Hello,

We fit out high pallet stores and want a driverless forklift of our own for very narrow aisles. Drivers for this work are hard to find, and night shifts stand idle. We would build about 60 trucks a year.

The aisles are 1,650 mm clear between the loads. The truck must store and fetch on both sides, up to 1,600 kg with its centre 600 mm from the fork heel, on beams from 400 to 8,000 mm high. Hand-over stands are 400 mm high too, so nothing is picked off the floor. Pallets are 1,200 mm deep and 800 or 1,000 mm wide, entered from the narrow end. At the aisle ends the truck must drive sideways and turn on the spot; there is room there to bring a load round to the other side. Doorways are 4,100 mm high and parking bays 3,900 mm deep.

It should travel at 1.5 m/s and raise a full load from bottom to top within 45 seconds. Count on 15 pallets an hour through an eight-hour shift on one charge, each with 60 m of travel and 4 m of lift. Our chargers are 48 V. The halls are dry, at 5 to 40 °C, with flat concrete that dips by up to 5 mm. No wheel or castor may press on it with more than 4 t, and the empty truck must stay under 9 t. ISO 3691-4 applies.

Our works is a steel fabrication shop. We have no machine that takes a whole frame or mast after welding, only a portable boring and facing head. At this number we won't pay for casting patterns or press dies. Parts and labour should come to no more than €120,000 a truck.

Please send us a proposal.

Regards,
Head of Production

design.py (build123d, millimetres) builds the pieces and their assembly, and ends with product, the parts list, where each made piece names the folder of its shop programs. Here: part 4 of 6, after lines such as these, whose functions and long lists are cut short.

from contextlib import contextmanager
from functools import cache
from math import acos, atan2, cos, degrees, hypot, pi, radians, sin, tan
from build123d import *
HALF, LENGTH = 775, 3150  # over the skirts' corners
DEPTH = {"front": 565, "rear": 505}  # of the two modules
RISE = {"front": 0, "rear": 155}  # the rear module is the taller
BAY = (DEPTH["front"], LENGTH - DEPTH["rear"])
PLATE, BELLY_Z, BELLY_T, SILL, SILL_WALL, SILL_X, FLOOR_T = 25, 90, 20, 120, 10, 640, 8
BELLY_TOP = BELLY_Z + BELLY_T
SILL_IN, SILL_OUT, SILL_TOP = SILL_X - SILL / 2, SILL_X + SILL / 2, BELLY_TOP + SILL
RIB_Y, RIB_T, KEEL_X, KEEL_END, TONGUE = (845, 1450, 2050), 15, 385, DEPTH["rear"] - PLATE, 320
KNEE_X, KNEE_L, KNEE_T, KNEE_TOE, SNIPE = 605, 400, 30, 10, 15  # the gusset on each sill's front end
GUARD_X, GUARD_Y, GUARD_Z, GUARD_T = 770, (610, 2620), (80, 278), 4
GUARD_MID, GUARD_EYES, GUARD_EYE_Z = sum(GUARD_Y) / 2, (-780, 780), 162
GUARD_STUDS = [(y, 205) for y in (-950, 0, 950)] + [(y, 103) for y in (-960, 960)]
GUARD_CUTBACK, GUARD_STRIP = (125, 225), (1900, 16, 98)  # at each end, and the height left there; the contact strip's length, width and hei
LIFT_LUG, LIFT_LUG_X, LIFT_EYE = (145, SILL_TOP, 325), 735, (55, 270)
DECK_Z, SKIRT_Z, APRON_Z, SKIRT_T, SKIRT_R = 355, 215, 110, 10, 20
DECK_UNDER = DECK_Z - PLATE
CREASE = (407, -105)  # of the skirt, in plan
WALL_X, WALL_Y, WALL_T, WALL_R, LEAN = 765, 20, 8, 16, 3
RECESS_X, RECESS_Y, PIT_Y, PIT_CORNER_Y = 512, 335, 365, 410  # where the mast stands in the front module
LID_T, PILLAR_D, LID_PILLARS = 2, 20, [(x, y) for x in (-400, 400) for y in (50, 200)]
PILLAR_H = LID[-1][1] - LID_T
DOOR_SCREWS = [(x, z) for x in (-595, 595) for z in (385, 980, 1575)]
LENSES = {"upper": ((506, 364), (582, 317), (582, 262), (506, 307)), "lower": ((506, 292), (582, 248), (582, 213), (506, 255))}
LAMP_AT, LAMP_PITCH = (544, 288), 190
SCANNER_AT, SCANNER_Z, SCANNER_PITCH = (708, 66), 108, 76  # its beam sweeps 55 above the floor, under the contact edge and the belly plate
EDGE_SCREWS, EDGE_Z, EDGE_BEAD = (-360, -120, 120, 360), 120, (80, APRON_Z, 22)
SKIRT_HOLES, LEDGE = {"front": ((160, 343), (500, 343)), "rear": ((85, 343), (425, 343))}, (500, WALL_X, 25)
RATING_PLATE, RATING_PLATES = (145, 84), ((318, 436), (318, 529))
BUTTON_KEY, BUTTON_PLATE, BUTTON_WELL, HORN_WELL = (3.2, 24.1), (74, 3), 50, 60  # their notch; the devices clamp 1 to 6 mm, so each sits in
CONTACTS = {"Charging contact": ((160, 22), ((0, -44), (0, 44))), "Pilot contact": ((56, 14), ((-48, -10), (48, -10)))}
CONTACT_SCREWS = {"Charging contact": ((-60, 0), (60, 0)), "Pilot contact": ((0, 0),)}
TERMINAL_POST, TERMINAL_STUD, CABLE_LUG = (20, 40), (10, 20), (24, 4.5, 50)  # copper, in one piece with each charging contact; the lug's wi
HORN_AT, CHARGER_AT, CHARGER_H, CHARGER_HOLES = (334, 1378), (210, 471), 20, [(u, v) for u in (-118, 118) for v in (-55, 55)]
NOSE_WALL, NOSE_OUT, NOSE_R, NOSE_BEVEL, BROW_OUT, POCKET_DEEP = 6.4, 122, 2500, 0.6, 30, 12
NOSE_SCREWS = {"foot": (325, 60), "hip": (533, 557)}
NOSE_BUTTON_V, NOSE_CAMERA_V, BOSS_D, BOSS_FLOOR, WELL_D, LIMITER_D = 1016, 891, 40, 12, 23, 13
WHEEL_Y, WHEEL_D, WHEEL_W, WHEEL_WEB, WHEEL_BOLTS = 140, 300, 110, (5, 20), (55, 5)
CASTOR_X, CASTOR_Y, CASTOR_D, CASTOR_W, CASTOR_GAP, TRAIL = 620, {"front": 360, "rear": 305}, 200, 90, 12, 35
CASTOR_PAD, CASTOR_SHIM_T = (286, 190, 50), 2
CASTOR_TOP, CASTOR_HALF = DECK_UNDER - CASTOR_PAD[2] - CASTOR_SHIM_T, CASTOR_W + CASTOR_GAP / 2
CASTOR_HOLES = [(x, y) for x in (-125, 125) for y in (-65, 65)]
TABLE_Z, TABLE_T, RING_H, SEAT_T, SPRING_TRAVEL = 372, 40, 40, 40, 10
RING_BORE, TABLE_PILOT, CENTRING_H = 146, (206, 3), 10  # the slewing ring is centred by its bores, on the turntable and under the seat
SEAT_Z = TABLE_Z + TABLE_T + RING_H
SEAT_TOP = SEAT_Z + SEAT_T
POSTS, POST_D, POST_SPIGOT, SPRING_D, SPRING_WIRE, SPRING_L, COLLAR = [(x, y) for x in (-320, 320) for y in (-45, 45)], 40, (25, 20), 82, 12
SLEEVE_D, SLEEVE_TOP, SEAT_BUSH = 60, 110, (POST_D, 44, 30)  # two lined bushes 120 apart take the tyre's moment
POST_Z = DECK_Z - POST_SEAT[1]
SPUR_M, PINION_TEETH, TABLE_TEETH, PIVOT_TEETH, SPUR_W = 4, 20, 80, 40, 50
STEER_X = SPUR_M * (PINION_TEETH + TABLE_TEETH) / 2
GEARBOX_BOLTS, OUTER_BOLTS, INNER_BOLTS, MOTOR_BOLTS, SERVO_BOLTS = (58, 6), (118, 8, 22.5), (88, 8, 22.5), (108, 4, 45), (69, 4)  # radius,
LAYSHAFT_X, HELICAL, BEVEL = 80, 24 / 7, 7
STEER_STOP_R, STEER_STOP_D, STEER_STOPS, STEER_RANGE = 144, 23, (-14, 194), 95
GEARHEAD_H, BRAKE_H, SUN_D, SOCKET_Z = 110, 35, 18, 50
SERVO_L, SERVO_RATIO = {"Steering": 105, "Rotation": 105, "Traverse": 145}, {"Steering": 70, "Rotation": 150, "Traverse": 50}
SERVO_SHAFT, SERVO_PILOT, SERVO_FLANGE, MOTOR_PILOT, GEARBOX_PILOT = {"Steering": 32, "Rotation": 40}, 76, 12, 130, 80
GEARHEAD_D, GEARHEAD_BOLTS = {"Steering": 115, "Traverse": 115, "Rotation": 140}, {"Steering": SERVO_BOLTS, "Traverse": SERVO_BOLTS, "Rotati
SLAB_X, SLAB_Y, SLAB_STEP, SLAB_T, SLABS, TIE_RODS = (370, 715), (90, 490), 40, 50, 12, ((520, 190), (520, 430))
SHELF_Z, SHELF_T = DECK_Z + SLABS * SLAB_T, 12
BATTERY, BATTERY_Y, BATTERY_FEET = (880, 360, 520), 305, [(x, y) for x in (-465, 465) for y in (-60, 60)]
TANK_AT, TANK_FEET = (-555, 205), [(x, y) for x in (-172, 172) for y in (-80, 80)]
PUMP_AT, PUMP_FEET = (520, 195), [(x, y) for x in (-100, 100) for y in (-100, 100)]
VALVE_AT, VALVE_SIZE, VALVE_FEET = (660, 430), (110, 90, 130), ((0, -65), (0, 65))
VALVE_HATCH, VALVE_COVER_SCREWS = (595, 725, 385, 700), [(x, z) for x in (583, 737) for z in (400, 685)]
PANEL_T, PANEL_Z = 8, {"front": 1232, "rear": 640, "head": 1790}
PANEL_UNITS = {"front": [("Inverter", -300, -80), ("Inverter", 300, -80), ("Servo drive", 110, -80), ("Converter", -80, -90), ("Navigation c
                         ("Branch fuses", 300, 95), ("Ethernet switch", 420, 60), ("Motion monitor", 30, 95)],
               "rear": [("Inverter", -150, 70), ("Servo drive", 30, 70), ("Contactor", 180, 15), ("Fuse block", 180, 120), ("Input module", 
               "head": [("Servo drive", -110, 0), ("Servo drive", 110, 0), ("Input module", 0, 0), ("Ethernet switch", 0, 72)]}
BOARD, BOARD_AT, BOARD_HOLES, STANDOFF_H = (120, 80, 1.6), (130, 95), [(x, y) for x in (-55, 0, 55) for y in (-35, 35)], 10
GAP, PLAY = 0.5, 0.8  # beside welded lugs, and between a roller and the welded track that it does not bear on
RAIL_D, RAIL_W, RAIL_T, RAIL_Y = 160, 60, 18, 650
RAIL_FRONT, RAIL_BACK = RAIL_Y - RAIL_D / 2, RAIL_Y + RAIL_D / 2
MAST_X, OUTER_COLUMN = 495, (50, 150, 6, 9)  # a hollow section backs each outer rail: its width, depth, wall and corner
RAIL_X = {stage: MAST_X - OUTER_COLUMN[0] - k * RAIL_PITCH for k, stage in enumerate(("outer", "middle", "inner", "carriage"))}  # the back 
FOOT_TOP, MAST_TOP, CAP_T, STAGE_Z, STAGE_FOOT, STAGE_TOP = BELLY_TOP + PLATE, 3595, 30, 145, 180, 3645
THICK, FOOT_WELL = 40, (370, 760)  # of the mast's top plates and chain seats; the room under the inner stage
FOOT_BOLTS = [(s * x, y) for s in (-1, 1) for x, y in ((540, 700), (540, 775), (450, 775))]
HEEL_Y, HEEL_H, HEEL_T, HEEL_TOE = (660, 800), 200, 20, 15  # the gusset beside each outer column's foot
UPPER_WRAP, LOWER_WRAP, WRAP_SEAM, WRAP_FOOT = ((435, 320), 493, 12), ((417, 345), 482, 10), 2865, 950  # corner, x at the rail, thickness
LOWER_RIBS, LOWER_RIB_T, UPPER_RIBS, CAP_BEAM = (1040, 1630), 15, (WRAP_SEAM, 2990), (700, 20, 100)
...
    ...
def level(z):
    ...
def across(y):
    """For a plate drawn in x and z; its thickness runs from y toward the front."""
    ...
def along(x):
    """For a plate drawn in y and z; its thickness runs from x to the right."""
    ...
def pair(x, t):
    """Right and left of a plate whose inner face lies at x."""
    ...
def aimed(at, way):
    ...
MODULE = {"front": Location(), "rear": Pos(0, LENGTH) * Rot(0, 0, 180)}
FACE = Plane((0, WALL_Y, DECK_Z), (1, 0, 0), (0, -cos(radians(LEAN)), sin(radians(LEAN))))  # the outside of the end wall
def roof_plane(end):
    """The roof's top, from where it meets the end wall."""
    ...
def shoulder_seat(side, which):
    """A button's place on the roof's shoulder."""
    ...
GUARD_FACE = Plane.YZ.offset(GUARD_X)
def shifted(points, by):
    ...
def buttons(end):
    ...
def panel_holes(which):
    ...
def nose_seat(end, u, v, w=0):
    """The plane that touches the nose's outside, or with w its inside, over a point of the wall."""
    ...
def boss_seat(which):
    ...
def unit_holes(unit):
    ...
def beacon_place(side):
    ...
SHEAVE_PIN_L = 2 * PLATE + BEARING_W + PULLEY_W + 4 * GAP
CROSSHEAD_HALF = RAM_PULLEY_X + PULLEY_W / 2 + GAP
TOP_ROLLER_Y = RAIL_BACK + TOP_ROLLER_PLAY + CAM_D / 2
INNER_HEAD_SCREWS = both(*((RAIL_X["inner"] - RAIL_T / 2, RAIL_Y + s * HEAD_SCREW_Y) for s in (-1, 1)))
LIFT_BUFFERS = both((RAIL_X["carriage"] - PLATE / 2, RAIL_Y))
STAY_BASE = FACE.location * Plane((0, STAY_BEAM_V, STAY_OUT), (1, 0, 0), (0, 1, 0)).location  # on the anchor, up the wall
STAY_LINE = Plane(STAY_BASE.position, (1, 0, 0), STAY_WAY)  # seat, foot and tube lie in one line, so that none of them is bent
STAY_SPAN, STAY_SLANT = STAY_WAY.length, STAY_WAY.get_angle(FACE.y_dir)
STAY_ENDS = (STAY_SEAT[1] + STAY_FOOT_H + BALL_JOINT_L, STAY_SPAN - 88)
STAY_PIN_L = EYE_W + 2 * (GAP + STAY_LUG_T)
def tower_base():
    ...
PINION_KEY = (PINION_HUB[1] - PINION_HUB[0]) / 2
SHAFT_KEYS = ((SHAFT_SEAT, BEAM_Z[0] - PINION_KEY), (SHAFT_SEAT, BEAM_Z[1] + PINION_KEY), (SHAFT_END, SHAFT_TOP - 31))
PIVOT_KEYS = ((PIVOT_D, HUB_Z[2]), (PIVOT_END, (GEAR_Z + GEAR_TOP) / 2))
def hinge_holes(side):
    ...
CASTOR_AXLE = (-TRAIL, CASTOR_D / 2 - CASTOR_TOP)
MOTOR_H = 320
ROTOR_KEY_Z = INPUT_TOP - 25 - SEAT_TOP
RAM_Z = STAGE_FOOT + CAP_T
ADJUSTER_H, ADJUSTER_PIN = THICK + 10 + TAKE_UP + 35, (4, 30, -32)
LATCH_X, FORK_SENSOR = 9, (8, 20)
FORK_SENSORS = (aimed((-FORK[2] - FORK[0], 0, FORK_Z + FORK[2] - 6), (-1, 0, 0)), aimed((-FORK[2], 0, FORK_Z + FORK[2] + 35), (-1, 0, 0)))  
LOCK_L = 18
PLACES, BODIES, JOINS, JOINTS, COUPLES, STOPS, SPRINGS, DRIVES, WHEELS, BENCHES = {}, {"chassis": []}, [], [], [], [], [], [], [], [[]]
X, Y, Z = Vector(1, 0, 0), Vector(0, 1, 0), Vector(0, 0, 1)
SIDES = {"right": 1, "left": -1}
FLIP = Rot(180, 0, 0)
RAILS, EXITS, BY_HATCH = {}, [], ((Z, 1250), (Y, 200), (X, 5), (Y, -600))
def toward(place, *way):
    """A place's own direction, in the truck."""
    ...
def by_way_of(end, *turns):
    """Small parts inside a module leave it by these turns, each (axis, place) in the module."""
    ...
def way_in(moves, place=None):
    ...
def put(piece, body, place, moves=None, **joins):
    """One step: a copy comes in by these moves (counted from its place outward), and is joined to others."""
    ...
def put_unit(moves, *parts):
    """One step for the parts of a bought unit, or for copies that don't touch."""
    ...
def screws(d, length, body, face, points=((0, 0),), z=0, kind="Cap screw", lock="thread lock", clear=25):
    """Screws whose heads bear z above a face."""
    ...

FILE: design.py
@contextmanager
def bench(name, moves=None, **words):
    """What is built aside, and then comes in as one."""
    BENCHES.append([])
    yield
    steps = BENCHES.pop()
    BENCHES[-1] += [{"group": name, "steps": steps}, {"put": ["@" + name], **(way_in(moves) if moves else {}), **words}]


def joint(name, kind, on, moves, place, **words):
    JOINTS.append({"name": name, "type": kind, "on": on, "moves": moves, "at": tuple(place.position), "axis": tuple(toward(place, 0, 0, 1)), **words})


# ---- The chassis is one weldment: MAG fillet welds, painted afterwards
def weld_module(end, belly, walls):
    at, c = MODULE[end], "chassis"
    name, back, roof_at = end.capitalize(), toward(at, 0, 1, 0), at * roof_plane(end).location
    keels = [put("Keel", c, at * place * Pos(DEPTH[end] - PLATE - KEEL_END, 0), 300 * Z, weld=[belly, cross_wall]) for place, cross_wall in zip(pair(KEEL_X, PLATE), (walls[0], walls[-1]))]
    with bench(f"{end} deck", 400 * Z):
        floor = put(f"{name} deck", c, at * level(DECK_UNDER), weld=keels + walls)
        for s in SIDES.values():
            put("Castor pad", c, at * Pos(s * CASTOR_X, CASTOR_Y[end], CASTOR_TOP + CASTOR_SHIM_T), -100 * Z, weld=floor)
            put("Scanner bracket", c, scanner_place(end, s), -100 * Z, weld=floor)
            if end == "rear":
                put("Counterweight base", c, slab_place(s, 0), 100 * Z, weld=floor)
    with bench(f"{end} skirt", -800 * back):
        apron = put(f"{name} skirt", c, at, weld=floor)
        put("Reader stirrup", c, stirrup_place(end), -200 * Z, weld=apron)
    for s, place, cross_wall in zip(SIDES.values(), pair(LIFT_LUG_X, PLATE), (walls[0], walls[-1])):
        put("Lifting lug", c, at * place * Pos(DEPTH[end], 0), 200 * back, weld=cross_wall)
        if end == "rear":
            put("Bay ledge", c, at * Pos(s * sum(LEDGE[:2]) / 2, DEPTH[end] + LEDGE[2] / 2, DECK_UNDER), 100 * Z, weld=floor)
    if end == "rear":
        fit_counterweights()
    with bench(f"{end} wall", 800 * Z):
        shell = put(f"{name} wall", c, at, weld=floor)
        if end == "front":
            put("Button plate", c, HORN * level(-BUTTON_PLATE[1]), -50 * X, weld=shell)
    with bench(f"{end} roof", toward(roof_at, 0, 700, 0)):
        top = put(f"{name} roof", c, roof_at, weld=shell)
        for x, y in LID_PILLARS:
            put("Pillar", c, roof_at * Pos(x, y), 100 * Z, weld=top)
        for s, which in buttons(end):
            seat = button_seat(end, s, which)
            put("Button plate", c, seat * level(-BUTTON_PLATE[1]), toward(seat, 0, 0, 50 if which == "stop" else -50), weld=top)
    if end == "rear":
        put("Rear bulkhead", c, at * across(DEPTH[end]), 300 * back, weld=[shell, floor])
        return
    for place in pair(GUSSET_X, 10):
        put("Stay gusset", c, place, toward(roof_at, 0, 700, 0), weld=[shell, top])
    recess = put("Recess wall", c, at, 400 * back, weld=[floor, top])
    put("Front bulkhead", c, across(DEPTH[end]), 300 * back, weld=[shell, floor, recess])
    put("Front bulkhead", c, across(DEPTH[end] - WALL_T) * Rot(0, 180, 0), 300 * back, weld=[shell, floor, recess])
    beam = put("Stay beam", c, STAY_BASE, -200 * Y, weld=shell)
    for s in SIDES.values():
        line = Pos(s * STAY_X, 0) * STAY_LINE.location
        seat = put("Stay seat", c, line, 100 * Z, weld=beam)
        put("Stay foot", c, line * level(STAY_SEAT[1]), toward(line, 0, 0, 100), weld=seat)


def scanner_place(end, side):
    return MODULE[end] * Pos(side * SCANNER_AT[0], SCANNER_AT[1], SCANNER_Z) * Rot(0, 0, -side * 135)


HORN = along(WALL_X - WALL_T) * Pos(*HORN_AT)


def button_seat(end, side, which):
    """The face of a button's plate: on the roof for a stop button, under it for the others."""
    return MODULE[end] * roof_plane(end).location * shoulder_seat(side, which).location * level(BUTTON_PLATE[1] if which == "stop" else -WALL_T)


def nose_button_seat(end):
    return MODULE[end] * FACE.location * nose_seat(end, 0, NOSE_BUTTON_V + RISE[end]).location * level(-NOSE_WALL - 0.35)


def stirrup_place(end):
    return MODULE[end] * Pos(0, CREASE[1] + SKIRT_T + 20, 35)


def slab_place(side, k):
    return MODULE["rear"] * level(DECK_Z + k * SLAB_T) * (Location() if side > 0 else level(SLAB_T) * Rot(0, 180, 0))


def guard_place(side):
    return Pos(0, GUARD_MID) * Rot(0, 0, 90 - 90 * side)


def weld_chassis():
    c = "chassis"
    belly = put("Belly plate", c, level(BELLY_Z))
    sills = []
    for s in SIDES.values():
        sills.append(put("Sill", c, across(BAY[1]) * Pos(s * SILL_X, BELLY_TOP + SILL / 2), 200 * Z, weld=belly))
        for y, z in GUARD_STUDS:
            put("Guard stud", c, guard_place(s) * along(SILL_OUT) * Pos(y, z), 100 * s * X, weld=sills[-1] if z > BELLY_TOP else belly)
    for y in RIB_Y:
        put("Floor rib", c, across(y), 200 * Z, weld=[belly, *sills])
    front = [put("Front cross wall", c, place, 300 * Z, weld=[belly, sill]) for place, sill in zip((across(BAY[0]), across(BAY[0] - PLATE) * Rot(0, 180, 0)), sills)]
    rear = put("Rear cross wall", c, across(BAY[1] + PLATE), 300 * Z, weld=[belly, *sills])
    floor = put("Bay floor", c, level(SILL_TOP), 200 * Z, weld=[*sills, rear])
    weld_module("front", belly, front)
    for place, sill, cross_wall in zip(pair(KNEE_X, KNEE_T), sills, front):
        put("Sill knee", c, place * Pos(BAY[0], SILL_TOP), 200 * Z, weld=[sill, cross_wall, "Front deck-1", floor])
    weld_module("rear", belly, [rear])


# ---- Wheels
def fit_castors(end):
    for side, s in SIDES.items():
        top, name = MODULE[end] * Pos(s * CASTOR_X * (1 if end == "front" else -1), CASTOR_Y[end], CASTOR_TOP), f"{end} {side} castor"
        axle = aimed((top * Pos(0, *CASTOR_AXLE)).position, X)
        put("Castor shim", "chassis", top, -60 * Z)
        *_, tyres = put_unit(-60 * Z, ("Castor plate", "chassis", top), ("Castor fork", name, top), ("Castor wheels", f"{name} wheels", axle))
        screws(16, 45, "chassis", top * FLIP, CASTOR_HOLES, 14)
        joint(f"{name} swivel", "hinge", "chassis", name, top)
        joint(f"{name} wheels", "hinge", name, f"{name} wheels", axle)
        WHEELS.append([f"{name} wheels", tyres])


def fit_gearmotor(axis, face, phase, body, name):
    """Gives its stator and rotor; name is the body of its output."""
    foot, rotor, tail_z = face * level(GEARHEAD_H), f"{name} rotor", SERVO_L[axis]
    brake = [(f"{axis} brake", body, foot * level(tail_z))] * (axis != "Steering")
    _, output, *motor = put_unit(200 * Z, (f"{axis} gearbox case", body, face), (f"{axis} gearbox output", name, phase), (f"{axis} motor stator", body, foot), (f"{axis} motor rotor", rotor, foot),
                                 *brake, (f"{axis} encoder", body, foot * level(tail_z + BRAKE_H * len(brake))))
    joint(rotor, "hinge", body, rotor, foot * level(tail_z / 2))
    COUPLES.append({"follows": rotor, "drive": name, "ratio": SERVO_RATIO[axis], "between": [motor[1], output], "unit": True})
    return motor[:2]


def key_of(d):
    w, h, _, length = KEYS[d]
    return f"Key {w}x{h}x{length}"


def fit_servo(axis, piece, face, body, name):
    """A servo gearmotor on a face, with its keyed pinion below, teeth uppermost."""
    phase = face * Rot(0, 0, 180 / PINION_TEETH)
    end = phase * level(-SERVO_REACH[axis])
    unit = fit_gearmotor(axis, face, phase, body, name)
    screws(10, 30, body, face, circle_of(*GEARHEAD_BOLTS[axis]), SERVO_FLANGE)
    put(key_of(SERVO_SHAFT[axis]), name, end * level(PINION_L[axis] / 2), toward(phase, 30, 0, 0))
    pinion = put(piece, name, end * level(PINION_L[axis]) * FLIP, -150 * Z)
    put("End washer", name, end * FLIP, -50 * Z)
    screws(10, 25, name, end * FLIP, z=6)
    joint(name, "hinge", body, name, face)
    return unit, pinion


def fit_drive_unit(end):
    at = MODULE[end] * Pos(0, WHEEL_Y)
    back, top, axle = toward(at, 0, 1, 0), at * level(SEAT_TOP), at * level(WHEEL_D / 2) * along(0)
    seat, steer, wheel, lay, rotor, pinion = (f"{end} {n}" for n in ("drive seat", "steering", "drive wheel", "layshaft", "traction rotor", "steering pinion"))
    hatch = lambda lift: [lift * Z, 20 * back, (635 - lift) * Z, -700 * back]
    for x, y in POSTS:
        put("Spring post", "chassis", at * Pos(x, y, POST_Z), [680 * Z, -700 * back])
    with bench(f"{end} drive unit", hatch(225)):
        _, crown, layshaft, drive_in = put_unit(None, ("Traction gearbox case", steer, at), ("Traction gearbox hub", wheel, axle),
                                                ("Traction gearbox layshaft", lay, at * Pos(LAYSHAFT_X, 0)), ("Traction gearbox input", rotor, at))
        tyre = put("Drive wheel", wheel, axle, toward(axle, 0, 0, -250))
        screws(12, 35, wheel, axle * FLIP, circle_of(*WHEEL_BOLTS), -WHEEL_WEB[0])
        table = put("Turntable", steer, at * level(TABLE_Z), 100 * Z)
        screws(12, 65, steer, at * level(TABLE_Z), circle_of(*GEARBOX_BOLTS), TABLE_T + TABLE_PILOT[1])
        screws(10, 16, steer, at * level(TABLE_Z), [(0, STEER_STOP_R)], TABLE_T)  # its head meets the stops just past the range
        ring = at * level(TABLE_Z + TABLE_T)
        put_unit(100 * Z, ("Slewing outer ring", steer, ring), ("Slewing inner ring", seat, ring))
        screws(10, 40, steer, ring, circle_of(*OUTER_BOLTS), 24)
        with bench(seat, 100 * Z):
            plate = put("Drive seat", seat, at * level(SEAT_Z))
            put("Centring ring", seat, at * level(SEAT_Z), -60 * Z, press=plate)
        screws(10, 40, seat, top, circle_of(*INNER_BOLTS), -16)
        for a in STEER_STOPS:
            put("Steering stop", seat, top * Pos(*circle_of(STEER_STOP_R, 1, a)[0]), 100 * Z, press=plate)
        sleeves = [put("Guide sleeve", seat, top * Pos(x, y), 100 * Z, press=plate) for x, y in POSTS]
        for sleeve, (x, y) in zip(sleeves, POSTS):
            for mouth in (top * Pos(x, y, SLEEVE_TOP - 1), top * Pos(x, y, 1 - SEAT_T) * FLIP):
                put("Seat bush", seat, mouth, toward(mouth, 0, 0, 50), press=sleeve)
        servo, gear = fit_servo("Steering", "Servo pinion", top * Pos(STEER_X, 0), seat, pinion)
    caps = []
    for x, y in POSTS:
        foot, under = top * Pos(x, y, COLLAR), at * Pos(x, y, DECK_UNDER) * FLIP
        with by_way_of(end):  # the posts are drawn tight once the seat has lined them up
            put("Post washer", "chassis", under, -60 * Z)
            screws(16, 45, "chassis", under, z=6)
        SPRINGS.append({"copy": put("Seat spring", "chassis", foot, hatch(185)), "from": [seat, tuple(foot.position)], "to": ["chassis", tuple(foot.position + SPRING_L * Z)]})
        caps.append(put("Spring cap", "chassis", foot * level(SPRING_L), hatch(140)))
        screws(16, 60, "chassis", foot * level(SPRING_L), z=12)
    with bench(f"{end} traction motor", [115 * Z, -700 * back]):
        motor = put_unit(None, ("Traction motor stator", seat, top), ("Traction motor rotor", rotor, top),
                         ("Traction brake", seat, top * level(MOTOR_H)), ("Traction encoder", seat, top * level(MOTOR_H + 62)))
        put("Key 8x7x36", rotor, top * level(ROTOR_KEY_Z), toward(at, 150, 0, 0))
    screws(10, 35, seat, top, circle_of(*MOTOR_BOLTS), 15)
    joint(f"{end} suspension", "slide", "chassis", seat, top, range=[0, SPRING_TRAVEL], holds_by="load")  # the floor pushes it up; in a dip the springs push it as far down
    joint(steer, "hinge", seat, steer, ring, range=[-STEER_RANGE, STEER_RANGE])
    joint(wheel, "hinge", steer, wheel, aimed(axle.position, X))
    joint(lay, "hinge", steer, lay, at * Pos(LAYSHAFT_X, 0, WHEEL_D))
    joint(rotor, "hinge", seat, rotor, top)
    STOPS.append({"joint": f"{end} suspension", "at": SPRING_TRAVEL, "between": [sleeves[0], caps[0]]})
    COUPLES.extend([{"follows": pinion, "drive": steer, "ratio": -TABLE_TEETH / PINION_TEETH, "between": [gear, table]},
                    {"follows": lay, "drive": wheel, "ratio": BEVEL, "between": [layshaft, crown], "unit": True},
                    {"follows": rotor, "drive": lay, "ratio": -HELICAL, "between": [drive_in, layshaft], "unit": True}])
    DRIVES.extend([{"joint": steer, "by": servo, "rated": 570, "peak": 1100, "speed": 60},
                   {"joint": wheel, "by": motor[:2], "rated": 440, "peak": 1000, "speed": 573, "brake": True, "with": steer}])
    WHEELS.insert(0, [wheel, tyre])


# ---- What stands in the modules
PANEL_BODY = {"front": "chassis", "rear": "chassis", "head": "head"}
PANEL_AT = {"front": across(RECESS_Y - WALL_T) * Pos(0, PANEL_Z["front"]),
            "rear": MODULE["rear"] * across(DEPTH["rear"] - WALL_T) * Pos(0, PANEL_Z["rear"]),
            "head": along(HEAD_X - HEAD_HALF + SHEET) * Pos(sum(CABINET_Y) / 2, PANEL_Z["head"])}


def fit_panel(which):
    at, body = PANEL_AT[which], PANEL_BODY[which]
    with bench(f"{which} electrical panel", toward(at, 0, 0, 800)):
        put(f"{which.capitalize()} panel", body, at)
        for unit, x, y in PANEL_UNITS[which]:
            put(unit, body, at * Pos(x, y, PANEL_T), toward(at, 0, 0, 150))
            screws(6, 12, body, at * Pos(x, y, PANEL_T), unit_holes(unit), 5)
        if which == "front":
            board = at * Pos(*BOARD_AT, PANEL_T)
            put_unit(-100 * Y, *(("Board standoff", body, board * Pos(x, y)) for x, y in BOARD_HOLES))
            put("Stop relay board", body, board * level(STANDOFF_H), -150 * Y)
            screws(3, 6, body, board, BOARD_HOLES, STANDOFF_H + BOARD[2])
    if which == "head":
        screws(8, 10, body, at * FLIP, panel_holes(which), SHEET, "Button screw")
    else:
        screws(6, 14, body, at, panel_holes(which), PANEL_T, "Button screw")


def fit_device(piece, body, seat, wall, end="front", under=0):
    """A 22 mm panel device, with its nut behind a wall so thick."""
    put(piece, body, seat * level(under), toward(seat, 0, 0, 80))
    with by_way_of(end, *BY_HATCH):
        put("Panel nut", body, seat * level(-wall), toward(seat, 0, 0, -45))


def fit_wall_fittings(end):
    at, c = MODULE[end], "chassis"
    face, shell = at * FACE.location, f"{end.capitalize()} wall-1"
    out = toward(face, 0, 0, 60)
    for s in SIDES.values():
        handed = lambda low, t: face * (level(low) if s > 0 else level(low + t) * Rot(0, 180, 0))
        lamp = face * Pos(s * LAMP_AT[0], LAMP_AT[1], -WALL_T) * FLIP * Rot(0, 0, 90)
        with by_way_of(end, (X, 5), (Y, -600)):
            module = put("Lamp module", c, lamp, -out / 2)
            screws(6, 16, c, lamp, both((LAMP_PITCH / 2, 0)), 9)
        for which in LENSES:
            put(f"{which.capitalize()} lens", c, handed(-WALL_T, 10), out, glue=module)
        put("Lamp trim", c, handed(0, 3), out, glue=shell)  # on acrylic foam tape
    for s, which in buttons(end):
        seat = button_seat(end, s, which)
        if which == "stop":
            put("Stop button collar", c, seat, toward(seat, 0, 0, 50))
            fit_device("Emergency stop button", c, seat, BUTTON_PLATE[1], end, 2)
        else:
            fit_device("Key switch" if which == "key" else "Push button", c, seat, BUTTON_PLATE[1], end)
    if end == "front":
        fit_device("Horn", c, HORN, BUTTON_PLATE[1])
        for spot in RATING_PLATES:
            put("Rating plate", c, along(WALL_X) * Pos(*spot), 60 * X, glue=shell)
        return
    with bench("charging plate", 100 * X):
        put("Charging plate", c, CHARGER)
        for which, (_, spots) in CONTACTS.items():
            put_unit(80 * X, *((which, c, CHARGER * Pos(*spot, CHARGER_H - 2)) for spot in spots))
            screws(6, 10, c, CHARGER * FLIP, [(u, -v) for spot in spots for u, v in shifted(CONTACT_SCREWS[which], spot)], 6 - CHARGER_H, "Button screw")
        for seat in LUG_SEATS:
            put("Cable lug", c, seat, -40 * X)
            put("Terminal nut", c, seat * level(CABLE_LUG[1]), -40 * X)
    screws(6, 12, c, CHARGER, CHARGER_HOLES, 6, "Button screw")


CHARGER = along(WALL_X) * Pos(LENGTH - CHARGER_AT[0], CHARGER_AT[1])
LUG_SEATS = [CHARGER * Pos(*at, CHARGER_H - 2 - TERMINAL_POST[1]) * FLIP * Rot(0, 0, 90) for at in CONTACTS["Charging contact"][1]]


def fit_tank():
    x, y = TANK_AT
    put("Oil tank", "chassis", Pos(x, y, DECK_Z), [(200 - y) * Y, -x * X, 130 * Z, -700 * Y])
    screws(10, 25, "chassis", Pos(x, y, DECK_Z), TANK_FEET, 6)


def fit_pump_and_valve():
    """Both come out with the drive unit in place: the pump over its springs and through the nose, the valve block through the bulkhead."""
    c, pump, valve = "chassis", Pos(*PUMP_AT, DECK_Z), Pos(*VALVE_AT, DECK_Z)
    put("Pump unit", c, pump, [350 * Z, -130 * X, 150 * Z, -150 * X, -700 * Y])
    screws(10, 25, c, pump, PUMP_FEET, 6)
    put("Valve block", c, valve, [60 * Z, 300 * Y, 400 * X])
    with by_way_of("front", (Z, 620), (Y, 750), (X, 1100)):
        screws(10, 25, c, valve, VALVE_FEET, 6)
    for s in SIDES.values():
        face = across(DEPTH["front"]) * (FLIP * Pos(0, -sum(VALVE_HATCH[2:])) if s > 0 else Rot(0, 180, 0))
        put("Valve cover", c, face, [15 * Y, 300 * s * X])
        with by_way_of("front"):
            screws(6, 12, c, face, VALVE_COVER_SCREWS, 3, "Button screw")


def fit_counterweights():
    """A crane lowers the slabs over their rods by a lifting magnet, while the deck is still open."""
    for s in SIDES.values():
        put_unit(100 * Z, *(("Tie rod", "chassis", MODULE["rear"] * Pos(s * x, y, SHELF_Z + 41)) for x, y in TIE_RODS))
        for k in range(1, SLABS):
            put("Counterweight slab", "chassis", slab_place(s, k), 700 * Z)


def fit_battery():
    at, c = MODULE["rear"] * level(SHELF_Z + SHELF_T), "chassis"
    put("Battery shelf", c, at * level(-SHELF_T), [50 * Z, -900 * Y])
    put_unit([50 * Z, -900 * Y], *(("Lock nut M20", c, at * Pos(x, y)) for x, y in both(*TIE_RODS)))
    put("Battery", c, at * Pos(0, BATTERY_Y), -900 * Y)
    with by_way_of("rear", (Y, 1000)):
        screws(10, 16, c, at * Pos(0, BATTERY_Y), BATTERY_FEET, 6)
    put("Battery door", c, across(BAY[1]), -300 * Y)
    screws(8, 12, c, across(BAY[1]), DOOR_SCREWS, 3, "Button screw")


# ---- Mast
def rail_place(stage, side, z):
    return Pos(side * RAIL_X[stage], RAIL_Y, z) * Rot(0, 0, 90 * side)

def on_web(stage, side, z):
    """On the back of a rail or the outside of a cheek."""
    return Plane((side * RAIL_X[stage], RAIL_Y, z), Y, side * X).location


def fit_guides(stage, body, heights, pad_heights, carriers):
    places = [(k, f"{stage} {side} {which} roller", on_web(stage, s, z)) for k, (side, s) in enumerate(SIDES.items()) for which, z in zip(("lower", "upper"), heights)]
    stubs = [put("Stub axle", body, at, toward(at, 0, 0, 60), weld=carriers[k]) for k, _, at in places]
    for stub, (_, name, at) in zip(stubs, places):
        middle = at * level(STUB_SHOULDER + 0.2 + ROLLER_W / 2)
        ring, _ = put_unit(toward(at, 0, 0, 60), ("Mast roller inner ring", body, middle), ("Mast roller", name, middle))
        JOINS.append([ring, stub, "press"])
        joint(name, "hinge", body, name, middle)
    for side, s in SIDES.items():
        for which, z in zip(("lower", "upper"), pad_heights):
            seat = on_web(stage, s, z) * level(SHIM_T)
            put("Pad shim", body, on_web(stage, s, z), 60 * s * X)
            with bench(f"{stage} {side} {which} pad", 60 * s * X):
                slider = put("Side pad", body, seat)
                for x, y in PAD_SCREWS:
                    put("Pad limiter", body, seat * Pos(x, y), -40 * s * X, press=slider)
            screws(12, 40, body, seat, PAD_SCREWS, PAD_LIMITER[1])


def fit_track_roller(name, body, at, wall, nut_moves=None):
    way = toward(at, 0, 0, 1)
    put_unit(60 * way, ("Track roller stud", body, at), ("Track roller", name, at * level(CAM_MID)))
    put("Thin nut M24, thread lock", body, at * FLIP * level(wall), nut_moves or -35 * way)
    joint(name, "hinge", body, name, at * level(CAM_MID))


def weld_roller_lugs(stage, body, rails):
    for place, rail_ in zip(pair(RAIL_X[stage] - RAIL_W, PLATE), rails):
        put("Roller lug", body, place * Pos(TOP_ROLLER_Y, TOP_ROLLER_Z[stage]), 100 * Y, weld=rail_)


def fit_top_guides(stage, body, top):
    """Once the next stage is in: each pad comes over the rear flange and drops into the channel."""
    for (side, s), rail_ in zip(SIDES.items(), RAILS[stage]):
        x, z = s * (RAIL_X[stage] - RAIL_T), top - TOP_PAD_DROP
        put("Top pad", body, Plane((x, RAIL_Y, z), Y, -s * X).location, [(TOP_PAD_DROP + PAD[1] / 2 + 2) * Z, 250 * Y])
        put("Pad pin", body, aimed((x - s * PAD_ROOM / 2, RAIL_FRONT, z), Y), 250 * Y, press=rail_)
        fit_track_roller(f"{stage} {side} top roller", body, aimed((s * (RAIL_X[stage] - RAIL_W), TOP_ROLLER_Y, TOP_ROLLER_Z[stage]), -s * X), PLATE)


def fit_adjuster(body, at):
    """The self-locking nut under the plate sets the chain, the thin nut on top clamps the bolt, and the pin keeps the nut from coming off."""
    _, length, z = ADJUSTER_PIN
    with bench(f"chain adjuster {len(PLACES.get('Chain adjuster', ())) + 1}", 100 * Z):
        bolt = put("Chain adjuster", body, at)
        put("Thin nut M20", body, at * level(THICK), -100 * Z)
    put("Lock nut M20", body, at * FLIP, -60 * Z)
    put("Adjuster pin", body, at * aimed((-length / 2, 0, z), X), 40 * X, press=bolt)


def fit_sheave(name, body, at, moves):
    with bench(name, moves):
        sheave = put("Chain sheave", name, at)
        _, outer = put_unit(toward(at, 0, 0, 60), ("Sheave bearing inner ring", body, at), ("Sheave bearing outer ring", name, at))
        JOINS.append([outer, sheave, "press"])
    joint(name, "hinge", body, name, aimed(at.position, X))


def fit_pulley(name, body, at, moves):
    """Its hose groove lies toward the mast's middle."""
    put("Hose pulley", name, at * FLIP, moves)
    joint(name, "hinge", body, name, aimed(at.position, X))


def fit_switch(piece, body, at):
    put(piece, body, at, 80 * Z)
    screws(6, 16, body, at, SWITCH_HOLES, 6)


def fit_flanged(piece, body, at, length=16, **words):
    put(piece, body, at, toward(at, 0, 0, 80))
    screws(6, length, body, at, both((ENCODER_PITCH / 2, 0)), 6, **words)


def fit_outer_mast():
    c = "chassis"
    with bench("outer mast", 1700 * Z):
        foot = put("Mast foot", c, level(BELLY_TOP))
        rails = RAILS["outer"] = [put("Outer rail", c, rail_place("outer", s, FOOT_TOP), 100 * Z, weld=foot) for s in SIDES.values()]
        w, d, *_ = OUTER_COLUMN
        columns = [put("Outer column", c, Pos(s * (MAST_X - w / 2), RAIL_FRONT + d / 2, FOOT_TOP), 200 * s * X, weld=[rail_, foot]) for s, rail_ in zip(SIDES.values(), rails)]
        for s, place, column_ in zip(SIDES.values(), pair(MAST_X, HEEL_T), columns):
            put("Mast heel", c, level(FOOT_TOP) * place, 100 * s * X, weld=[column_, foot])
        ribs = [put(piece, c, level(z), -300 * Y, weld=rails + columns) for piece, heights in (("Lower rib", LOWER_RIBS), ("Anchor bar", [ANCHOR_Z])) for z in heights]
        lower = put("Lower wrap", c, Location(), -300 * Y, weld=columns + ribs)
        ribs = [put("Upper rib", c, level(z), -300 * Y, weld=rails + columns + [lower] * (z == WRAP_SEAM)) for z in UPPER_RIBS]
        upper = put("Upper wrap", c, Location(), -300 * Y, weld=columns + ribs)
        beam = put("Cap beam", c, Pos(0, UPPER_WRAP[0][1] + UPPER_WRAP[2], MAST_TOP), 150 * Z, weld=upper)
        cap = put("Mast cap", c, level(MAST_TOP), 100 * Z, weld=[upper, beam, *rails, *columns])
        weld_roller_lugs("outer", c, rails)
        for s, column_ in zip(SIDES.values(), columns):
            put("Cap lug", c, along(s * 61 - 5) * Pos(291, MAST_TOP + THICK), 100 * Z, weld=cap)
            put("Cylinder collar", c, Pos(s * CYLINDER_AT[0], CYLINDER_AT[1], COLLAR_Z) * Rot(0, 0, 90 - 90 * s), 150 * s * X, weld=column_)
            base = put("Beacon plate", c, beacon_place(s), toward(beacon_place(s), 0, 0, 150), weld=upper)
            put("Beacon bracket", c, beacon_place(s), toward(beacon_place(s), 0, 0, 150), weld=base)
            plate = put("Stay pad", c, across(UPPER_WRAP[0][1]) * Pos(s * STAY_X, STAY_TOP[1]), -100 * Y, weld=upper)
            for place in pair(EYE_W / 2 + GAP, STAY_LUG_T):
                put("Stay lug", c, Pos(s * STAY_X, 0) * place * Pos(*STAY_TOP), -100 * Y, weld=plate)
    screws(20, 45, c, level(FOOT_TOP), FOOT_BOLTS)
    for x, y in both((SHEAVE_X, ADJUSTER_Y)):
        fit_adjuster(c, Pos(x, y, ANCHOR_Z))
    fit_flanged("Draw-wire encoder", c, Pos(0, ANCHOR_Y, ANCHOR_Z + THICK))
    fit_switch("Reference switch", c, Pos(*MAST_SWITCH, ANCHOR_Z + THICK) * Rot(0, 0, 90))
    for x, y in both(CYLINDER_AT):
        put_unit(3600 * Z, ("Mast cylinder barrel", c, Pos(x, y, FOOT_TOP)), ("Mast cylinder rod", "middle stage", Pos(x, y, FOOT_TOP)))
    for s in SIDES.values():
        put("Cable gland", c, beacon_place(s) * level(BEACON_PLATE[2]), [toward(beacon_place(s), 0, 0, 15), toward(beacon_place(s), -100 * s, 0, 0)])
        put("Beacon", c, beacon_place(s) * level(BEACON_REACH), toward(beacon_place(s), 0, 0, 100))
        screws(6, 16, c, beacon_place(s) * level(BEACON_REACH) * FLIP, BEACON_SCREWS, 4, "Button screw")


def fit_mast_stages():
    inner, middle = "inner stage", "middle stage"
    with bench("moving stages", 3600 * Z):
        foot = put("Inner foot", inner, level(STAGE_FOOT))
        rails = [put("Stage rail", inner, rail_place("inner", s, STAGE_Z), 100 * s * X, weld=foot) for s in SIDES.values()]
        lower = put("Lower ladder", inner, across(RAIL_FRONT), -200 * Y, weld=[*rails, foot])
        put("Upper ladder", inner, across(RAIL_FRONT), -200 * Y, weld=[*rails, lower])
        put("Ram collar", inner, level(RAM_COLLAR_Z), 300 * Y, weld=lower)
        fit_guides("inner", inner, STAGE_ROLLERS, [STAGE_PAD_Z], rails)
        put_unit(60 * Z, *(("Chain anchor", inner, Pos(x, y, RAM_Z)) for x, y in both((SHEAVE_X, SHEAVE_Y + CHAIN_R))),
                 *(("Chain anchor", inner, Pos(x, y, RAM_COLLAR_Z + THICK)) for x, y in both((RAM_SHEAVE_X, RAM_Y - CHAIN_R))))
        fit_flanged("Draw-wire encoder", inner, Pos(*INNER_ENCODER, RAM_Z) * Rot(0, 0, 90), clear=ENCODER_SIZE[1])
        fit_switch("Reference switch", inner, Pos(*CARRIAGE_SWITCH, RAM_Z))
        for (x, y), z in zip(SLACK_SWITCHES.values(), (RAM_Z, RAM_COLLAR_Z + THICK)):
            for s in SIDES.values():
                fit_switch("Slack chain switch", inner, Pos(s * x, y, z) * Rot(0, 0, 90 - 90 * s))
        put_unit([1100 * Z, 300 * Y], ("Free-lift cylinder barrel", inner, Pos(0, RAM_Y, RAM_Z)), ("Free-lift cylinder rod", "ram", Pos(0, RAM_Y, RAM_Z)))
        with bench("middle stage", 3600 * Z):
            head = put("Middle head", middle, level(STAGE_TOP))
            rails = RAILS["middle"] = [put("Stage rail", middle, rail_place("middle", s, STAGE_Z), -100 * Z, weld=head) for s in SIDES.values()]
            put("Middle foot", middle, level(STAGE_FOOT), 200 * Y, weld=rails)
            columns = [put("Middle column", middle, Pos(s * (RAIL_X["middle"] - RAIL_W / 2), RAIL_FRONT - MIDDLE_COLUMN[1] / 2, STAGE_Z), -200 * Y, weld=[rail_, head]) for s, rail_ in zip(SIDES.values(), rails)]
            covers = [put("Tie cover", middle, across(MIDDLE_TIE_Y[1]) * Pos(0, z), -200 * Y, weld=columns) for z in MIDDLE_TIES]
            ties = [put("Middle tie", middle, level(z), -200 * Y, weld=[*columns, cover]) for z, cover in zip(MIDDLE_TIES, covers)]
            for s in SIDES.values():
                for place in pair(BEARING_W / 2 + GAP, PLATE):
                    put("Sheave lug", middle, Pos(s * SHEAVE_X, 0) * place * Pos(SHEAVE_Y, SHEAVE_Z), -200 * Y, weld=[head, ties[-1]])
            weld_roller_lugs("middle", middle, rails)
            fit_guides("middle", middle, STAGE_ROLLERS, [STAGE_PAD_Z], rails)
            for side, s in SIDES.items():
                at = aimed((s * SHEAVE_X, SHEAVE_Y, SHEAVE_Z), s * X)
                fit_sheave(f"{side} mast sheave", middle, at, -200 * Y)
                pulley, outside = at * level(PULLEY_X - SHEAVE_X), at * level(BEARING_W / 2 + GAP + PLATE)
                fit_pulley(f"{side} mast pulley", middle, pulley, -200 * Y)
                put("Sheave pin", middle, outside * level(-SHEAVE_PIN_L) * FLIP, [-160 * s * X, -200 * Y])
                put("End washer", middle, outside, -100 * Y)
                screws(10, 20, middle, outside, z=6)
        fit_top_guides("middle", middle, STAGE_TOP)
    fit_top_guides("outer", "chassis", MAST_TOP)
    screws(16, 65, middle, level(STAGE_TOP + THICK), both(CYLINDER_AT))
    joint("mast lift", "slide", "chassis", middle, Pos(0, RAIL_Y, STAGE_ROLLERS[0]), range=[0, MAST_STROKE])
    joint("inner lift", "slide", middle, inner, Pos(0, RAIL_Y, STAGE_ROLLERS[0]), range=[0, MAST_STROKE])


def fit_carriage():
    c = "carriage"
    with bench("carriage", 3400 * Z):
        frame = put("Carriage frame", c, across(FRAME_Y + PLATE))
        beams = [put("Traverse beam", c, Pos(0, BEAM_Y - BEAM / 2, z) * Rot(0, -90 * s, 0), 200 * Y, weld=frame) for z, s in zip(BEAM_Z, (-1, 1))]
        for z, s, beam in zip(BEAM_Z, (-1, 1), beams):
            put("Traverse track", c, Pos(0, BEAM_Y - TRACK[0] / 2, z + s * (BEAM + TRACK[1]) / 2) * Rot(0, 90, 0), 200 * Y, weld=beam)
        cheeks = [put("Carriage cheek", c, place, -200 * Y, weld=frame) for place in pair(RAIL_X[c] - PLATE, PLATE)]
        yoke = put("Chain yoke", c, level(YOKE_Z), -450 * Y, weld=[*cheeks, frame])
        web = put("Carriage web", c, across(CHEEK_HEEL - WEB_T), -450 * Z, weld=[*cheeks, yoke])
        put("Lower carriage tie", c, level(LOWER_TIE_Z), -100 * Z, weld=[*cheeks, web])
        put("Upper carriage tie", c, level(CHEEK_TOP - UPPER_TIE_T), 300 * Z, weld=[*cheeks, frame])
        put("Chain trough", c, Location(), 100 * Z, weld=cheeks)
        fit_guides(c, c, CARRIAGE_ROLLERS, CARRIAGE_PADS, cheeks)
        for x, y in both((RAM_SHEAVE_X, RAM_Y + CHAIN_R)):
            fit_adjuster(c, Pos(x, y, YOKE_Z))
        for z, beam, facing in zip(BEAM_Z, beams, (Location(), Rot(0, 180, 0))):
            strip = Pos(0, BEAM_Y - BEAM / 2, z) * facing * level(BEAM / 2)
            put("Wear strip", c, strip, 150 * Y)
            screws(8, 20, c, strip, STRIP_SCREWS, STRIP_T)
            put("Rack dowel", c, aimed((0, BEAM_Y - DOWEL[1] / 2, z), Y), 60 * Y, press=beam)
            put("Rack", c, Pos(0, BEAM_Y, z) * Rot(-90, 0, 0), 100 * Y)
            screws(12, 100, c, across(FRAME_Y + PLATE), [(x, z) for x in RACK_SCREWS])
        for x, z in both(RACK_CAMERA_AT):  # each looks out past the load, through an end plate's window
            fit_flanged("Rack camera", c, Plane((x, FRAME_Y + PLATE, z), Z, Y).location)
    with bench("crosshead", [60 * Z, 400 * Y]):
        put("Crosshead", "ram", Pos(0, RAM_Y, CROSSHEAD_Z) * Rot(0, -90, 0))
        for side, s in SIDES.items():
            fit_sheave(f"{side} free-lift sheave", "ram", aimed((s * RAM_SHEAVE_X, RAM_Y, CROSSHEAD_Z), s * X), 150 * s * X)
            fit_pulley(f"{side} free-lift pulley", "ram", aimed((s * RAM_PULLEY_X, RAM_Y, CROSSHEAD_Z), s * X), 80 * s * X)
            end = Plane((s * CROSSHEAD_HALF, RAM_Y, CROSSHEAD_Z), s * Y, s * X).location
            put("Pulley keeper", "ram", end, 80 * s * X)
            screws(10, 20, "ram", end, z=6)
    screws(16, 65, "ram", Pos(0, RAM_Y, CROSSHEAD_Z + 18))
    with bench("inner head", 100 * Z):
        put("Inner head", "inner stage", level(STAGE_TOP))
        for x, y in LIFT_BUFFERS:
            buffer = put("Rubber buffer", "inner stage", Pos(x, y, STAGE_TOP) * FLIP, -50 * Z)
    screws(10, 40, "inner stage", level(STAGE_TOP), INNER_HEAD_SCREWS, PLATE)
    STOPS.append({"joint": "free lift", "at": 2 * RAM_STROKE, "between": [cheeks[-1], buffer]})
    joint("free lift", "slide", "inner stage", c, Pos(0, RAIL_Y, CARRIAGE_ROLLERS[0]), range=[0, 2 * RAM_STROKE])
    joint("ram", "slide", "inner stage", "ram", Pos(0, RAM_Y, CROSSHEAD_Z), range=[0, RAM_STROKE])


# ---- Fork head
HEAD = Pos(HEAD_X, 0)
PIVOT = HEAD * Pos(0, PIVOT_Y)


def fit_head():
    h = "head"
    with bench("head", 400 * X):
        floor = put("Head floor", h, HEAD * level(HEAD_FLOOR - CAP_T))
        toe = put("Head toe", h, HEAD * level(HEAD_Z), 100 * Y, weld=floor)
        walls = [put("Head end wall", h, HEAD * across(y), 100 * Z, weld=toe) for y in (PIVOT_Y - 135, SERVICE_WINDOW[1] + HEAD_T)]  # they close the box between toe and lug
        lug = put("Head lug", h, HEAD * level(LUG_Z), 100 * Z, weld=walls)
        wall = put("Head cross wall", h, HEAD * across(HEAD_WALL_Y + HEAD_T), 100 * Z, weld=lug)
        for place in pair(BRIDGE_SCREWS[-1][0] - CAP_T / 2, CAP_T):
            put("Bridge post", h, HEAD * place, 100 * Z, weld=lug)
        sides = [put("Head side", h, HEAD * place, 100 * s * X, weld=[floor, toe, *walls, lug, wall]) for s, place in zip((1, -1), pair(HEAD_IN, HEAD_T))]
        base = put("Head base", h, HEAD * across(HEAD_Y + PLATE), -200 * Y, weld=sides)
        put("Stop lug", h, HEAD * level(BUFFER_AT[1] - PLATE / 2), -200 * Y, weld=base)
        roof = put("Head roof", h, HEAD * level(ROOF_PLATE_Z), 200 * Z, weld=[*sides, wall])
        put("Arm post", h, HEAD * Pos(0, ARM_Y, ROOF_PLATE_Z + CAP_T), 200 * Z, weld=roof)
        put("Chain bracket", h, HEAD * level(DUCT_BEND[2] + DUCT_R - DUCT_H / 2 - BRACKET_T), -200 * Y, weld=sides)
        for y in LEDGE_Y:
            put("Cabinet ledge", h, HEAD * Pos(0, y, CABINET_Z[0] - 20), 100 * Z, weld=sides)
        wear = HEAD * Pos(0, WEAR_Y, ROOF_PLATE_Z) * FLIP
        put("Wear block", h, wear, -60 * Z)
        screws(8, 45, h, wear, both((CAM_X, 0)), WEAR_T)
        put("Bearing cover", h, HEAD * level(HEAD_FLOOR - CAP_T - SHEET), -40 * Z)
        screws(8, 18, h, HEAD * level(HEAD_FLOOR - CAP_T) * FLIP, [(x, -y) for x, y in FLOOR_SCREWS], SHEET)
        put("Cable gland", h, HEAD * Pos(*CAMERA_LEAD, HEAD_FLOOR - CAP_T) * FLIP, -40 * Z)
        put("Cable clip", h, HEAD * Pos(*CAMERA_CLIP, HEAD_Z) * FLIP, -40 * Z)
        screws(6, 10, h, HEAD * Pos(*CAMERA_CLIP, HEAD_Z) * FLIP, z=2, kind="Button screw")
        seats = {which: (y, ROOF_PLATE_Z, -Z, CAP_T) if which == "top" else (y, HEAD_FLOOR, Z, CAP_T) for which, y in CAM_Y.items()}
        seats.update({which: (HEAD_Y, z, -Y, PLATE) for which, z in CAM_Z.items()})
        for which, (y, z, way, t) in seats.items():
            for side, s in SIDES.items():
                nut_moves = [100 * Y, (800 - z) * Z, 90 * Y, 300 * s * X] if which in CAM_Z else None
                fit_track_roller(f"head {side} {which} roller", h, aimed((HEAD_X + s * CAM_X, y, z), way), t, nut_moves)
    for s, place in zip((1, -1), pair(FRAME_X, END_T)):
        with bench(f"end plate {s}", 100 * s * X):
            put("End plate", "carriage", place)
            buffer = put("Rubber buffer", "carriage", aimed((s * FRAME_X, *BUFFER_AT), -s * X), -50 * s * X)
        STOPS.append({"joint": "traverse", "at": HEAD_X - s * HEAD_X, "between": ["Stop lug-1", buffer]})
        screws(10, 30, "carriage", Plane((s * FRAME_X, 0, 0), s * Y, s * X).location, [(s * y, z) for y, z in END_HOLES], END_T, "Button screw")
    joint("traverse", "slide", "carriage", h, aimed((HEAD_X, BEAM_Y, sum(BEAM_Z) / 2), -X), range=[0, TRAVERSE])


def fit_energy_chain():
    fixed, moving = level(TROUGH_Z + TROUGH_T), HEAD * level(DUCT_BEND[2] + DUCT_R - DUCT_H / 2)
    put_unit(200 * Z, ("Energy chain end", "carriage", fixed), ("Energy chain bend", "energy chain", Pos(DUCT_BEND)), ("Energy chain end", "head", moving))
    for body, at, t, length in (("carriage", fixed, TROUGH_T, 12), ("head", moving, BRACKET_T, 16)):
        with by_way_of("front", (Y, 880), (Z, 2100)):
            screws(6, length, body, at * FLIP, [(x, -y) for x, y in DUCT_SCREWS], t, "Button screw")
    joint("energy chain", "slide", "carriage", "energy chain", aimed(DUCT_BEND, -X), range=[0, TRAVERSE / 2], lifts_off=True)  # it only rests in its trough


def fit_traverse_drive():
    h, s = "head", "pinion shaft"
    at = HEAD * Pos(0, SHAFT_Y)
    phase = at * Rot(0, 0, -degrees(2 * HEAD_X / (RACK_M * RACK_PINION_TEETH)))
    with bench(s, 900 * Z):
        shaft = put("Pinion shaft", s, phase)
        for end, way in ((phase * level(BEAM_Z[0]) * FLIP, -Z), (phase * level(BEAM_Z[1]), Z)):
            seat = end * level(PINION_END + SPACER_T + SHAFT_BEARING[2] / 2)
            put(key_of(SHAFT_SEAT), s, end * level(PINION_KEY), toward(phase, 60, 0, 0))
            put("Rack pinion", s, end, 300 * way, press=shaft)
            put("Pinion spacer", s, end * level(PINION_END), 150 * way)
            inner, _ = put_unit(150 * way, ("Shaft bearing inner ring", s, seat), ("Shaft bearing outer ring", h, seat))
            JOINS.append([inner, shaft, "press"])
    roof = at * level(ROOF_PLATE_Z + CAP_T)
    put("Bearing cartridge", h, roof, 200 * Z)
    screws(6, 25, h, roof, circle_of(*CARTRIDGE_BOLTS), CARTRIDGE_SEAT)
    put(key_of(SHAFT_END), s, phase * level(SHAFT_KEYS[2][1]), [toward(phase, 12, 0, 0), 150 * Z])
    face, eye = level(ARM_Z + ARM_T), HEAD * Pos(0, ARM_Y, ROOF_PLATE_Z + CAP_T + CARTRIDGE_T)
    with bench("torque arm", 200 * Z):
        arm = put("Torque arm", h, at * level(ARM_Z))
        put("Arm bush", h, eye, 50 * Z, press=arm)
    fit_gearmotor("Traverse", at * face, phase * face, h, s)
    screws(10, 25, h, at * face, circle_of(*SERVO_BOLTS), SERVO_FLANGE)
    screws(16, 40, h, eye, z=ARM_BUSH[2])
    joint(s, "hinge", h, s, at * level(sum(BEAM_Z) / 2))


def fit_pivot_bearing(z, housing, moves):
    at = PIVOT * level(z + BEARING_LEDGE + PIVOT_BEARING[2] / 2)
    _, outer = put_unit(moves, ("Pivot bearing inner ring", "forks", at), ("Pivot bearing outer ring", "head", at))
    JOINS.append([outer, housing, "press"])


def fit_forks():
    h, f = "head", "forks"
    fit_pivot_bearing(HEAD_Z, "Head toe-1", [60 * Z, 300 * Y])
    put("Pivot spacer", f, PIVOT * level(HUB_Z[0]) * FLIP, [20 * Z, 300 * Y])
    for s in SIDES.values():
        put("Rotation buffer", h, aimed((HEAD_X + s * HEAD_HALF, *TURN_BUFFER), s * X), 50 * s * X)  # the upper carrier bar meets it one degree past the range
        put("Service cover", h, HEAD * pair(HEAD_HALF, SHEET)[s < 0], 100 * s * X)
        screws(6, 12, h, head_flank(s), [(s * y, z) for y, z in SERVICE_SCREWS], SHEET, "Button screw")
    with bench("fork carrier", -500 * X):
        spine = put("Carrier spine", f, PIVOT * along(-SPINE[0] - SPINE[1]))
        hubs = [put(piece, f, PIVOT * level(z), 100 * X, weld=spine) for piece, z in zip(("Lower hub", "Upper hub", "Upper hub"), HUB_Z)]
        for half in (level(HUB_Z[0] + HUB_T), level(HUB_Z[1]) * FLIP):
            put("Pivot shroud", f, PIVOT * half, toward(half, 0, -200, 0), weld=[spine, *hubs[:2]])
        x = CARRIER_T + CARRIER_BAR[0] / 2 - CARRIER_X
        bars = [put("Carrier bar", f, PIVOT * Pos(x, 0, z), -100 * X, weld=spine) for z in (CARRIER_Z[0] + LIP_H, CARRIER_Z[1] - LIP_H - CARRIER_BAR[1])]
        put("Carrier plate", f, PIVOT * along(-CARRIER_X), -100 * X, weld=bars)
        put("Pivot cover", f, PIVOT * along(HUB_HALF), 100 * X)
        screws(6, 12, f, PIVOT * along(HUB_HALF), PIVOT_SCREWS, SHEET, "Button screw")
        fit_flanged("Pallet camera", f, PIVOT * Plane((-SPINE[0] - SPINE[1], 0, FORK_CAMERA_Z), Y, -X).location)
    with bench("pivot shaft", 700 * Z):
        put("Pivot shaft", f, PIVOT)
        put(key_of(PIVOT_D), f, PIVOT * level(PIVOT_KEYS[0][1]), 60 * X)
    fit_pivot_bearing(LUG_Z, "Head lug-1", 200 * Z)
    put("Pinion bush", h, HEAD * Pos(0, TURN_Y, LUG_Z + LUG_T), 200 * Z, press="Head lug-1")
    for k, (x, y) in enumerate(reversed(BRIDGE_DOWELS), 1):
        put("Bridge dowel", h, HEAD * Pos(x, y, BRIDGE_Z - BRIDGE_DOWEL[1] / 2), 60 * Z, press=f"Bridge post-{k}")
    put(key_of(PIVOT_END), f, PIVOT * level(PIVOT_KEYS[1][1]), 150 * X)
    put("Pivot gear", f, PIVOT * level(GEAR_TOP) * FLIP, 200 * Z)
    for end in (PIVOT * level(GEAR_TOP), PIVOT * level(PIVOT_FOOT) * FLIP):
        put("Pivot washer", f, end, toward(end, 0, 0, 60))
        screws(16, 30, f, end, z=6)
    with bench("rotation drive", 400 * Z):
        put("Motor bridge", h, HEAD * level(BRIDGE_Z))
        fit_servo("Rotation", "Rotation pinion", HEAD * Pos(0, TURN_Y, BRIDGE_Z + PLATE), h, "rotation pinion")
    screws(16, 45, h, HEAD * level(BRIDGE_Z), BRIDGE_SCREWS, PLATE)
    for s in SIDES.values():
        at = PIVOT * Pos(-CARRIER_X, s * FORK_Y)
        put_unit([260 * s * Y, 1500 * Z], ("Fork", f, at), *(("Fork sensor", f, at * seat) for seat in FORK_SENSORS))
        put("Fork latch", f, at * Pos(LATCH_X, 0, CARRIER_Z[1] + 22), 60 * Z)
    screws(10, 16, f, PIVOT * Plane((-CARRIER_X, 0, 0), -Y, -X).location, FORK_STOPS)  # their heads keep the forks from sliding off the ends
    joint("fork rotation", "hinge", h, f, PIVOT * level((HEAD_FLOOR + LUG_Z) / 2) * FLIP, range=[0, 180], after={"free lift": 1800})  # the forks swing over the rear module


def head_flank(side):
    return Plane((HEAD_X + side * HEAD_HALF, 0, 0), side * Y, side * X).location


def close_head():
    h = "head"
    with bench("cabinet", 400 * Z):
        shell = put("Cabinet shell", h, HEAD)
        put("Hinge strip", h, head_flank(1) * level(-SHEET - 6), -300 * X, weld=shell)
        put("Cabinet back", h, HEAD, -300 * X, weld=shell)
        put_unit(30 * Z, *(("Grommet", h, HEAD * Pos(x, y, CABINET_Z[0])) for x, y in CABINET_PORTS))
    with by_way_of("front", (Z, CABINET_Z[0] + 70), (X, 1100)):
        screws(8, 16, h, HEAD * level(CABINET_Z[0]), [(x, y) for x in LEDGE_SCREWS for y in LEDGE_Y], SHEET, "Button screw")
    fit_panel("head")
    door, lock, seat = "cabinet door", "cabinet lock", head_flank(1) * Pos(*LATCH_AT, SHEET)
    with bench(door, [-16 * Y, 200 * X], turn={"at": (HEAD_X + HEAD_HALF, DOOR_EDGE, 0), "axis": (0, 0, 1), "angle": 1}):  # hooked in with its lock shut
        put("Cabinet door", door, head_flank(1))
        for z in HINGE_Z:
            put_unit(50 * X, ("Hinge fixed leaf", h, head_flank(1) * Pos(HINGE_Y, z)), ("Hinge door leaf", door, head_flank(1) * Pos(HINGE_Y, z)))
        screws(6, 10, door, head_flank(1) * FLIP, [(y, -z) for y, z in hinge_holes(1)], kind="Button screw")
        housing, spindle = put_unit(50 * X, ("Lock housing", door, seat), ("Lock spindle", lock, seat))
        put("Panel nut", door, seat * level(-SHEET), -45 * X)
        put("Lock tongue", lock, seat, -30 * X)
        screws(6, 10, lock, seat * FLIP, z=LOCK_L + 4.1, kind="Button screw")
    screws(6, 14, h, head_flank(1), hinge_holes(-1), 6)
    joint(door, "hinge", h, door, Pos(HEAD_X + HEAD_HALF + HINGE_H, HINGE_Y, LATCH_AT[1]) * FLIP, range=[0, 180], after={lock: 90}, holds_by="hand")
    joint(lock, "hinge", door, lock, seat, range=[0, 90], holds_by=[housing, spindle])
    with bench("cowl", 700 * Z):
        band = put("Cowl band", h, HEAD * along(-HEAD_HALF))
        for s, place in zip((1, -1), pair(HEAD_HALF, SHEET)):
            put("Cowl side", h, HEAD * place, 50 * s * X, weld=band)
    for s in SIDES.values():
        screws(6, 12, h, head_flank(s), [(s * y, z) for y, z in COWL_SCREWS], SHEET, "Button screw")


# ---- Sensors and covers
HOOD = level(TOWER_TOP + 6 + PILLAR_H + HOOD_T)


def fit_tower():
    c, roof_at = "chassis", roof_plane("front").location
    with bench("sensor tower", [30 * Z, -600 * Y]):
        foot = put("Tower foot", c, roof_at)
        posts = [put("Tower post", c, Pos(x, y, tower_base()), 100 * Z, weld=foot) for x, y in both((TOWER_X, TOWER_Y))]
        top = put("Tower top", c, level(TOWER_TOP), 100 * Z, weld=posts)
        for s, post in zip(SIDES.values(), posts):
            put("Tower gusset", c, along(s * TOWER_X - 5) * Pos(TOWER_Y - TOWER_TUBE[1] / 2, TOWER_TOP), -300 * Y, weld=[post, top])
        for x, y in HOOD_PILLARS:
            put("Pillar", c, Pos(x, y, TOWER_TOP + 6), 100 * Z, weld=top)
        with bench("sensor hood", 200 * Z):
            put("Sensor hood", c, HOOD)
            for piece, y in (("Navigation lidar", LIDAR_Y), ("Dome lidar", DOME_Y)):
                put(piece, c, HOOD * Pos(0, y), 100 * Z)
                screws(6, 12, c, HOOD * Pos(0, y) * FLIP, circle_of(*LIDAR_BOLTS), HOOD_T)
            fit_device("Antenna", c, HOOD * Pos(0, ANTENNA_Y), HOOD_T)
        screws(8, 16, c, HOOD, HOOD_PILLARS, kind="Button screw")
    screws(8, 18, c, roof_at, TOWER_BOLTS, 10)

def fit_lids():
    for end, at in MODULE.items():
        roof_at = at * roof_plane(end).location
        put(f"{end.capitalize()} lid", "chassis", roof_at, [80 * Z, -700 * toward(at, 0, 1, 0)])
        screws(8, 16, "chassis", roof_at, LID_PILLARS, PILLAR_H + LID_T, "Button screw")


def close_module(end):
    at, c, name = MODULE[end], "chassis", end.capitalize()
    face = at * FACE.location
    with bench(f"{end} nose", toward(face, 0, 0, 400)):
        cover = put(f"{name} nose cover", c, face)
        for which, (u, v) in NOSE_SCREWS.items():
            lean = boss_seat(which).z_dir
            for s in SIDES.values():
                post = put(f"{which.capitalize()} boss", c, face * Pos(s * u, v) * Rot(0, 0, degrees(atan2(lean.Y, s * lean.X))), toward(face, 0, 0, -200), glue=cover)
                put("Compression limiter", c, face * Pos(s * u, v), toward(face, 0, 0, -30), press=post)
        seat = nose_button_seat(end)
        put("Nose button plate", c, seat * level(-BUTTON_PLATE[1]), toward(seat, 0, 0, -200), glue=cover)
        fit_device("Emergency stop button", c, seat, BUTTON_PLATE[1])
        fit_device("Obstacle camera", c, face * nose_seat(end, 0, NOSE_CAMERA_V + RISE[end]).location, NOSE_WALL + 0.12)
    screws(8, 20, c, face, both(*NOSE_SCREWS.values()), BOSS_FLOOR, lock="nylon patch")
    put("Contact edge", c, at, toward(at, 0, -200, 0))
    screws(6, 12, c, at * across(CREASE[1]), [(x, EDGE_Z) for x in EDGE_SCREWS], 4)
    for s in SIDES.values():
        put("Safety scanner", c, scanner_place(end, s) * FLIP, -40 * Z)
        screws(6, 14, c, scanner_place(end, s) * FLIP, both((SCANNER_PITCH / 2, 0)), 7)


def fit_stays():
    c = "chassis"
    for side, s in SIDES.items():
        line = Pos(s * STAY_X, 0) * STAY_LINE.location
        put("Stay ball joint", c, line * level(STAY_ENDS[0] - BALL_JOINT_L), toward(line, 0, 0, 60))
        with bench(f"{side} stay", [toward(line, 0, 0, 32), toward(line, 0, -400, 0)]):
            tube = put("Stay tube", c, line * level(STAY_ENDS[0] + PLUG_HEAD))
            for plug in (line * level(STAY_ENDS[0] + PLUG_HEAD) * FLIP, line * level(STAY_ENDS[1] - PLUG_HEAD)):
                put("Stay plug", c, plug, toward(plug, 0, 0, 60), weld=tube)
            with bench(f"{side} rod end", toward(line, 0, 0, 60)):  # screwed in or out to plumb the mast, and locked by its nut
                put("Stay rod end", c, line * level(STAY_SPAN))
                put("Thin nut M24x2", c, line * level(STAY_ENDS[1]), toward(line, 0, 0, -60))
        pin = aimed((s * STAY_X, *STAY_TOP), s * X)
        put("Stay pin", c, pin * level(STAY_PIN_L / 2), 120 * s * X)
        put("End washer", c, pin * FLIP * level(STAY_PIN_L / 2), -60 * s * X)
        screws(10, 20, c, pin * FLIP * level(STAY_PIN_L / 2), z=6)


def fit_side_guards():
    for side, s in SIDES.items():
        face = guard_place(s) * GUARD_FACE.location
        with bench(f"{side} guard", 200 * s * X):
            guard = put("Side guard", "chassis", guard_place(s))
            put("Side contact strip", "chassis", face * Pos(0, GUARD_STRIP[2]), 50 * s * X, glue=guard)
            for y in GUARD_EYES:
                put("Side sensor", "chassis", face * Pos(y, GUARD_EYE_Z, -GUARD_T) * FLIP, -100 * s * X)
                screws(6, 12, "chassis", face * Pos(y, GUARD_EYE_Z), both((LAMP_PITCH / 2, 0)), kind="Button screw")
        screws(8, 16, "chassis", face, GUARD_STUDS, kind="Button screw")
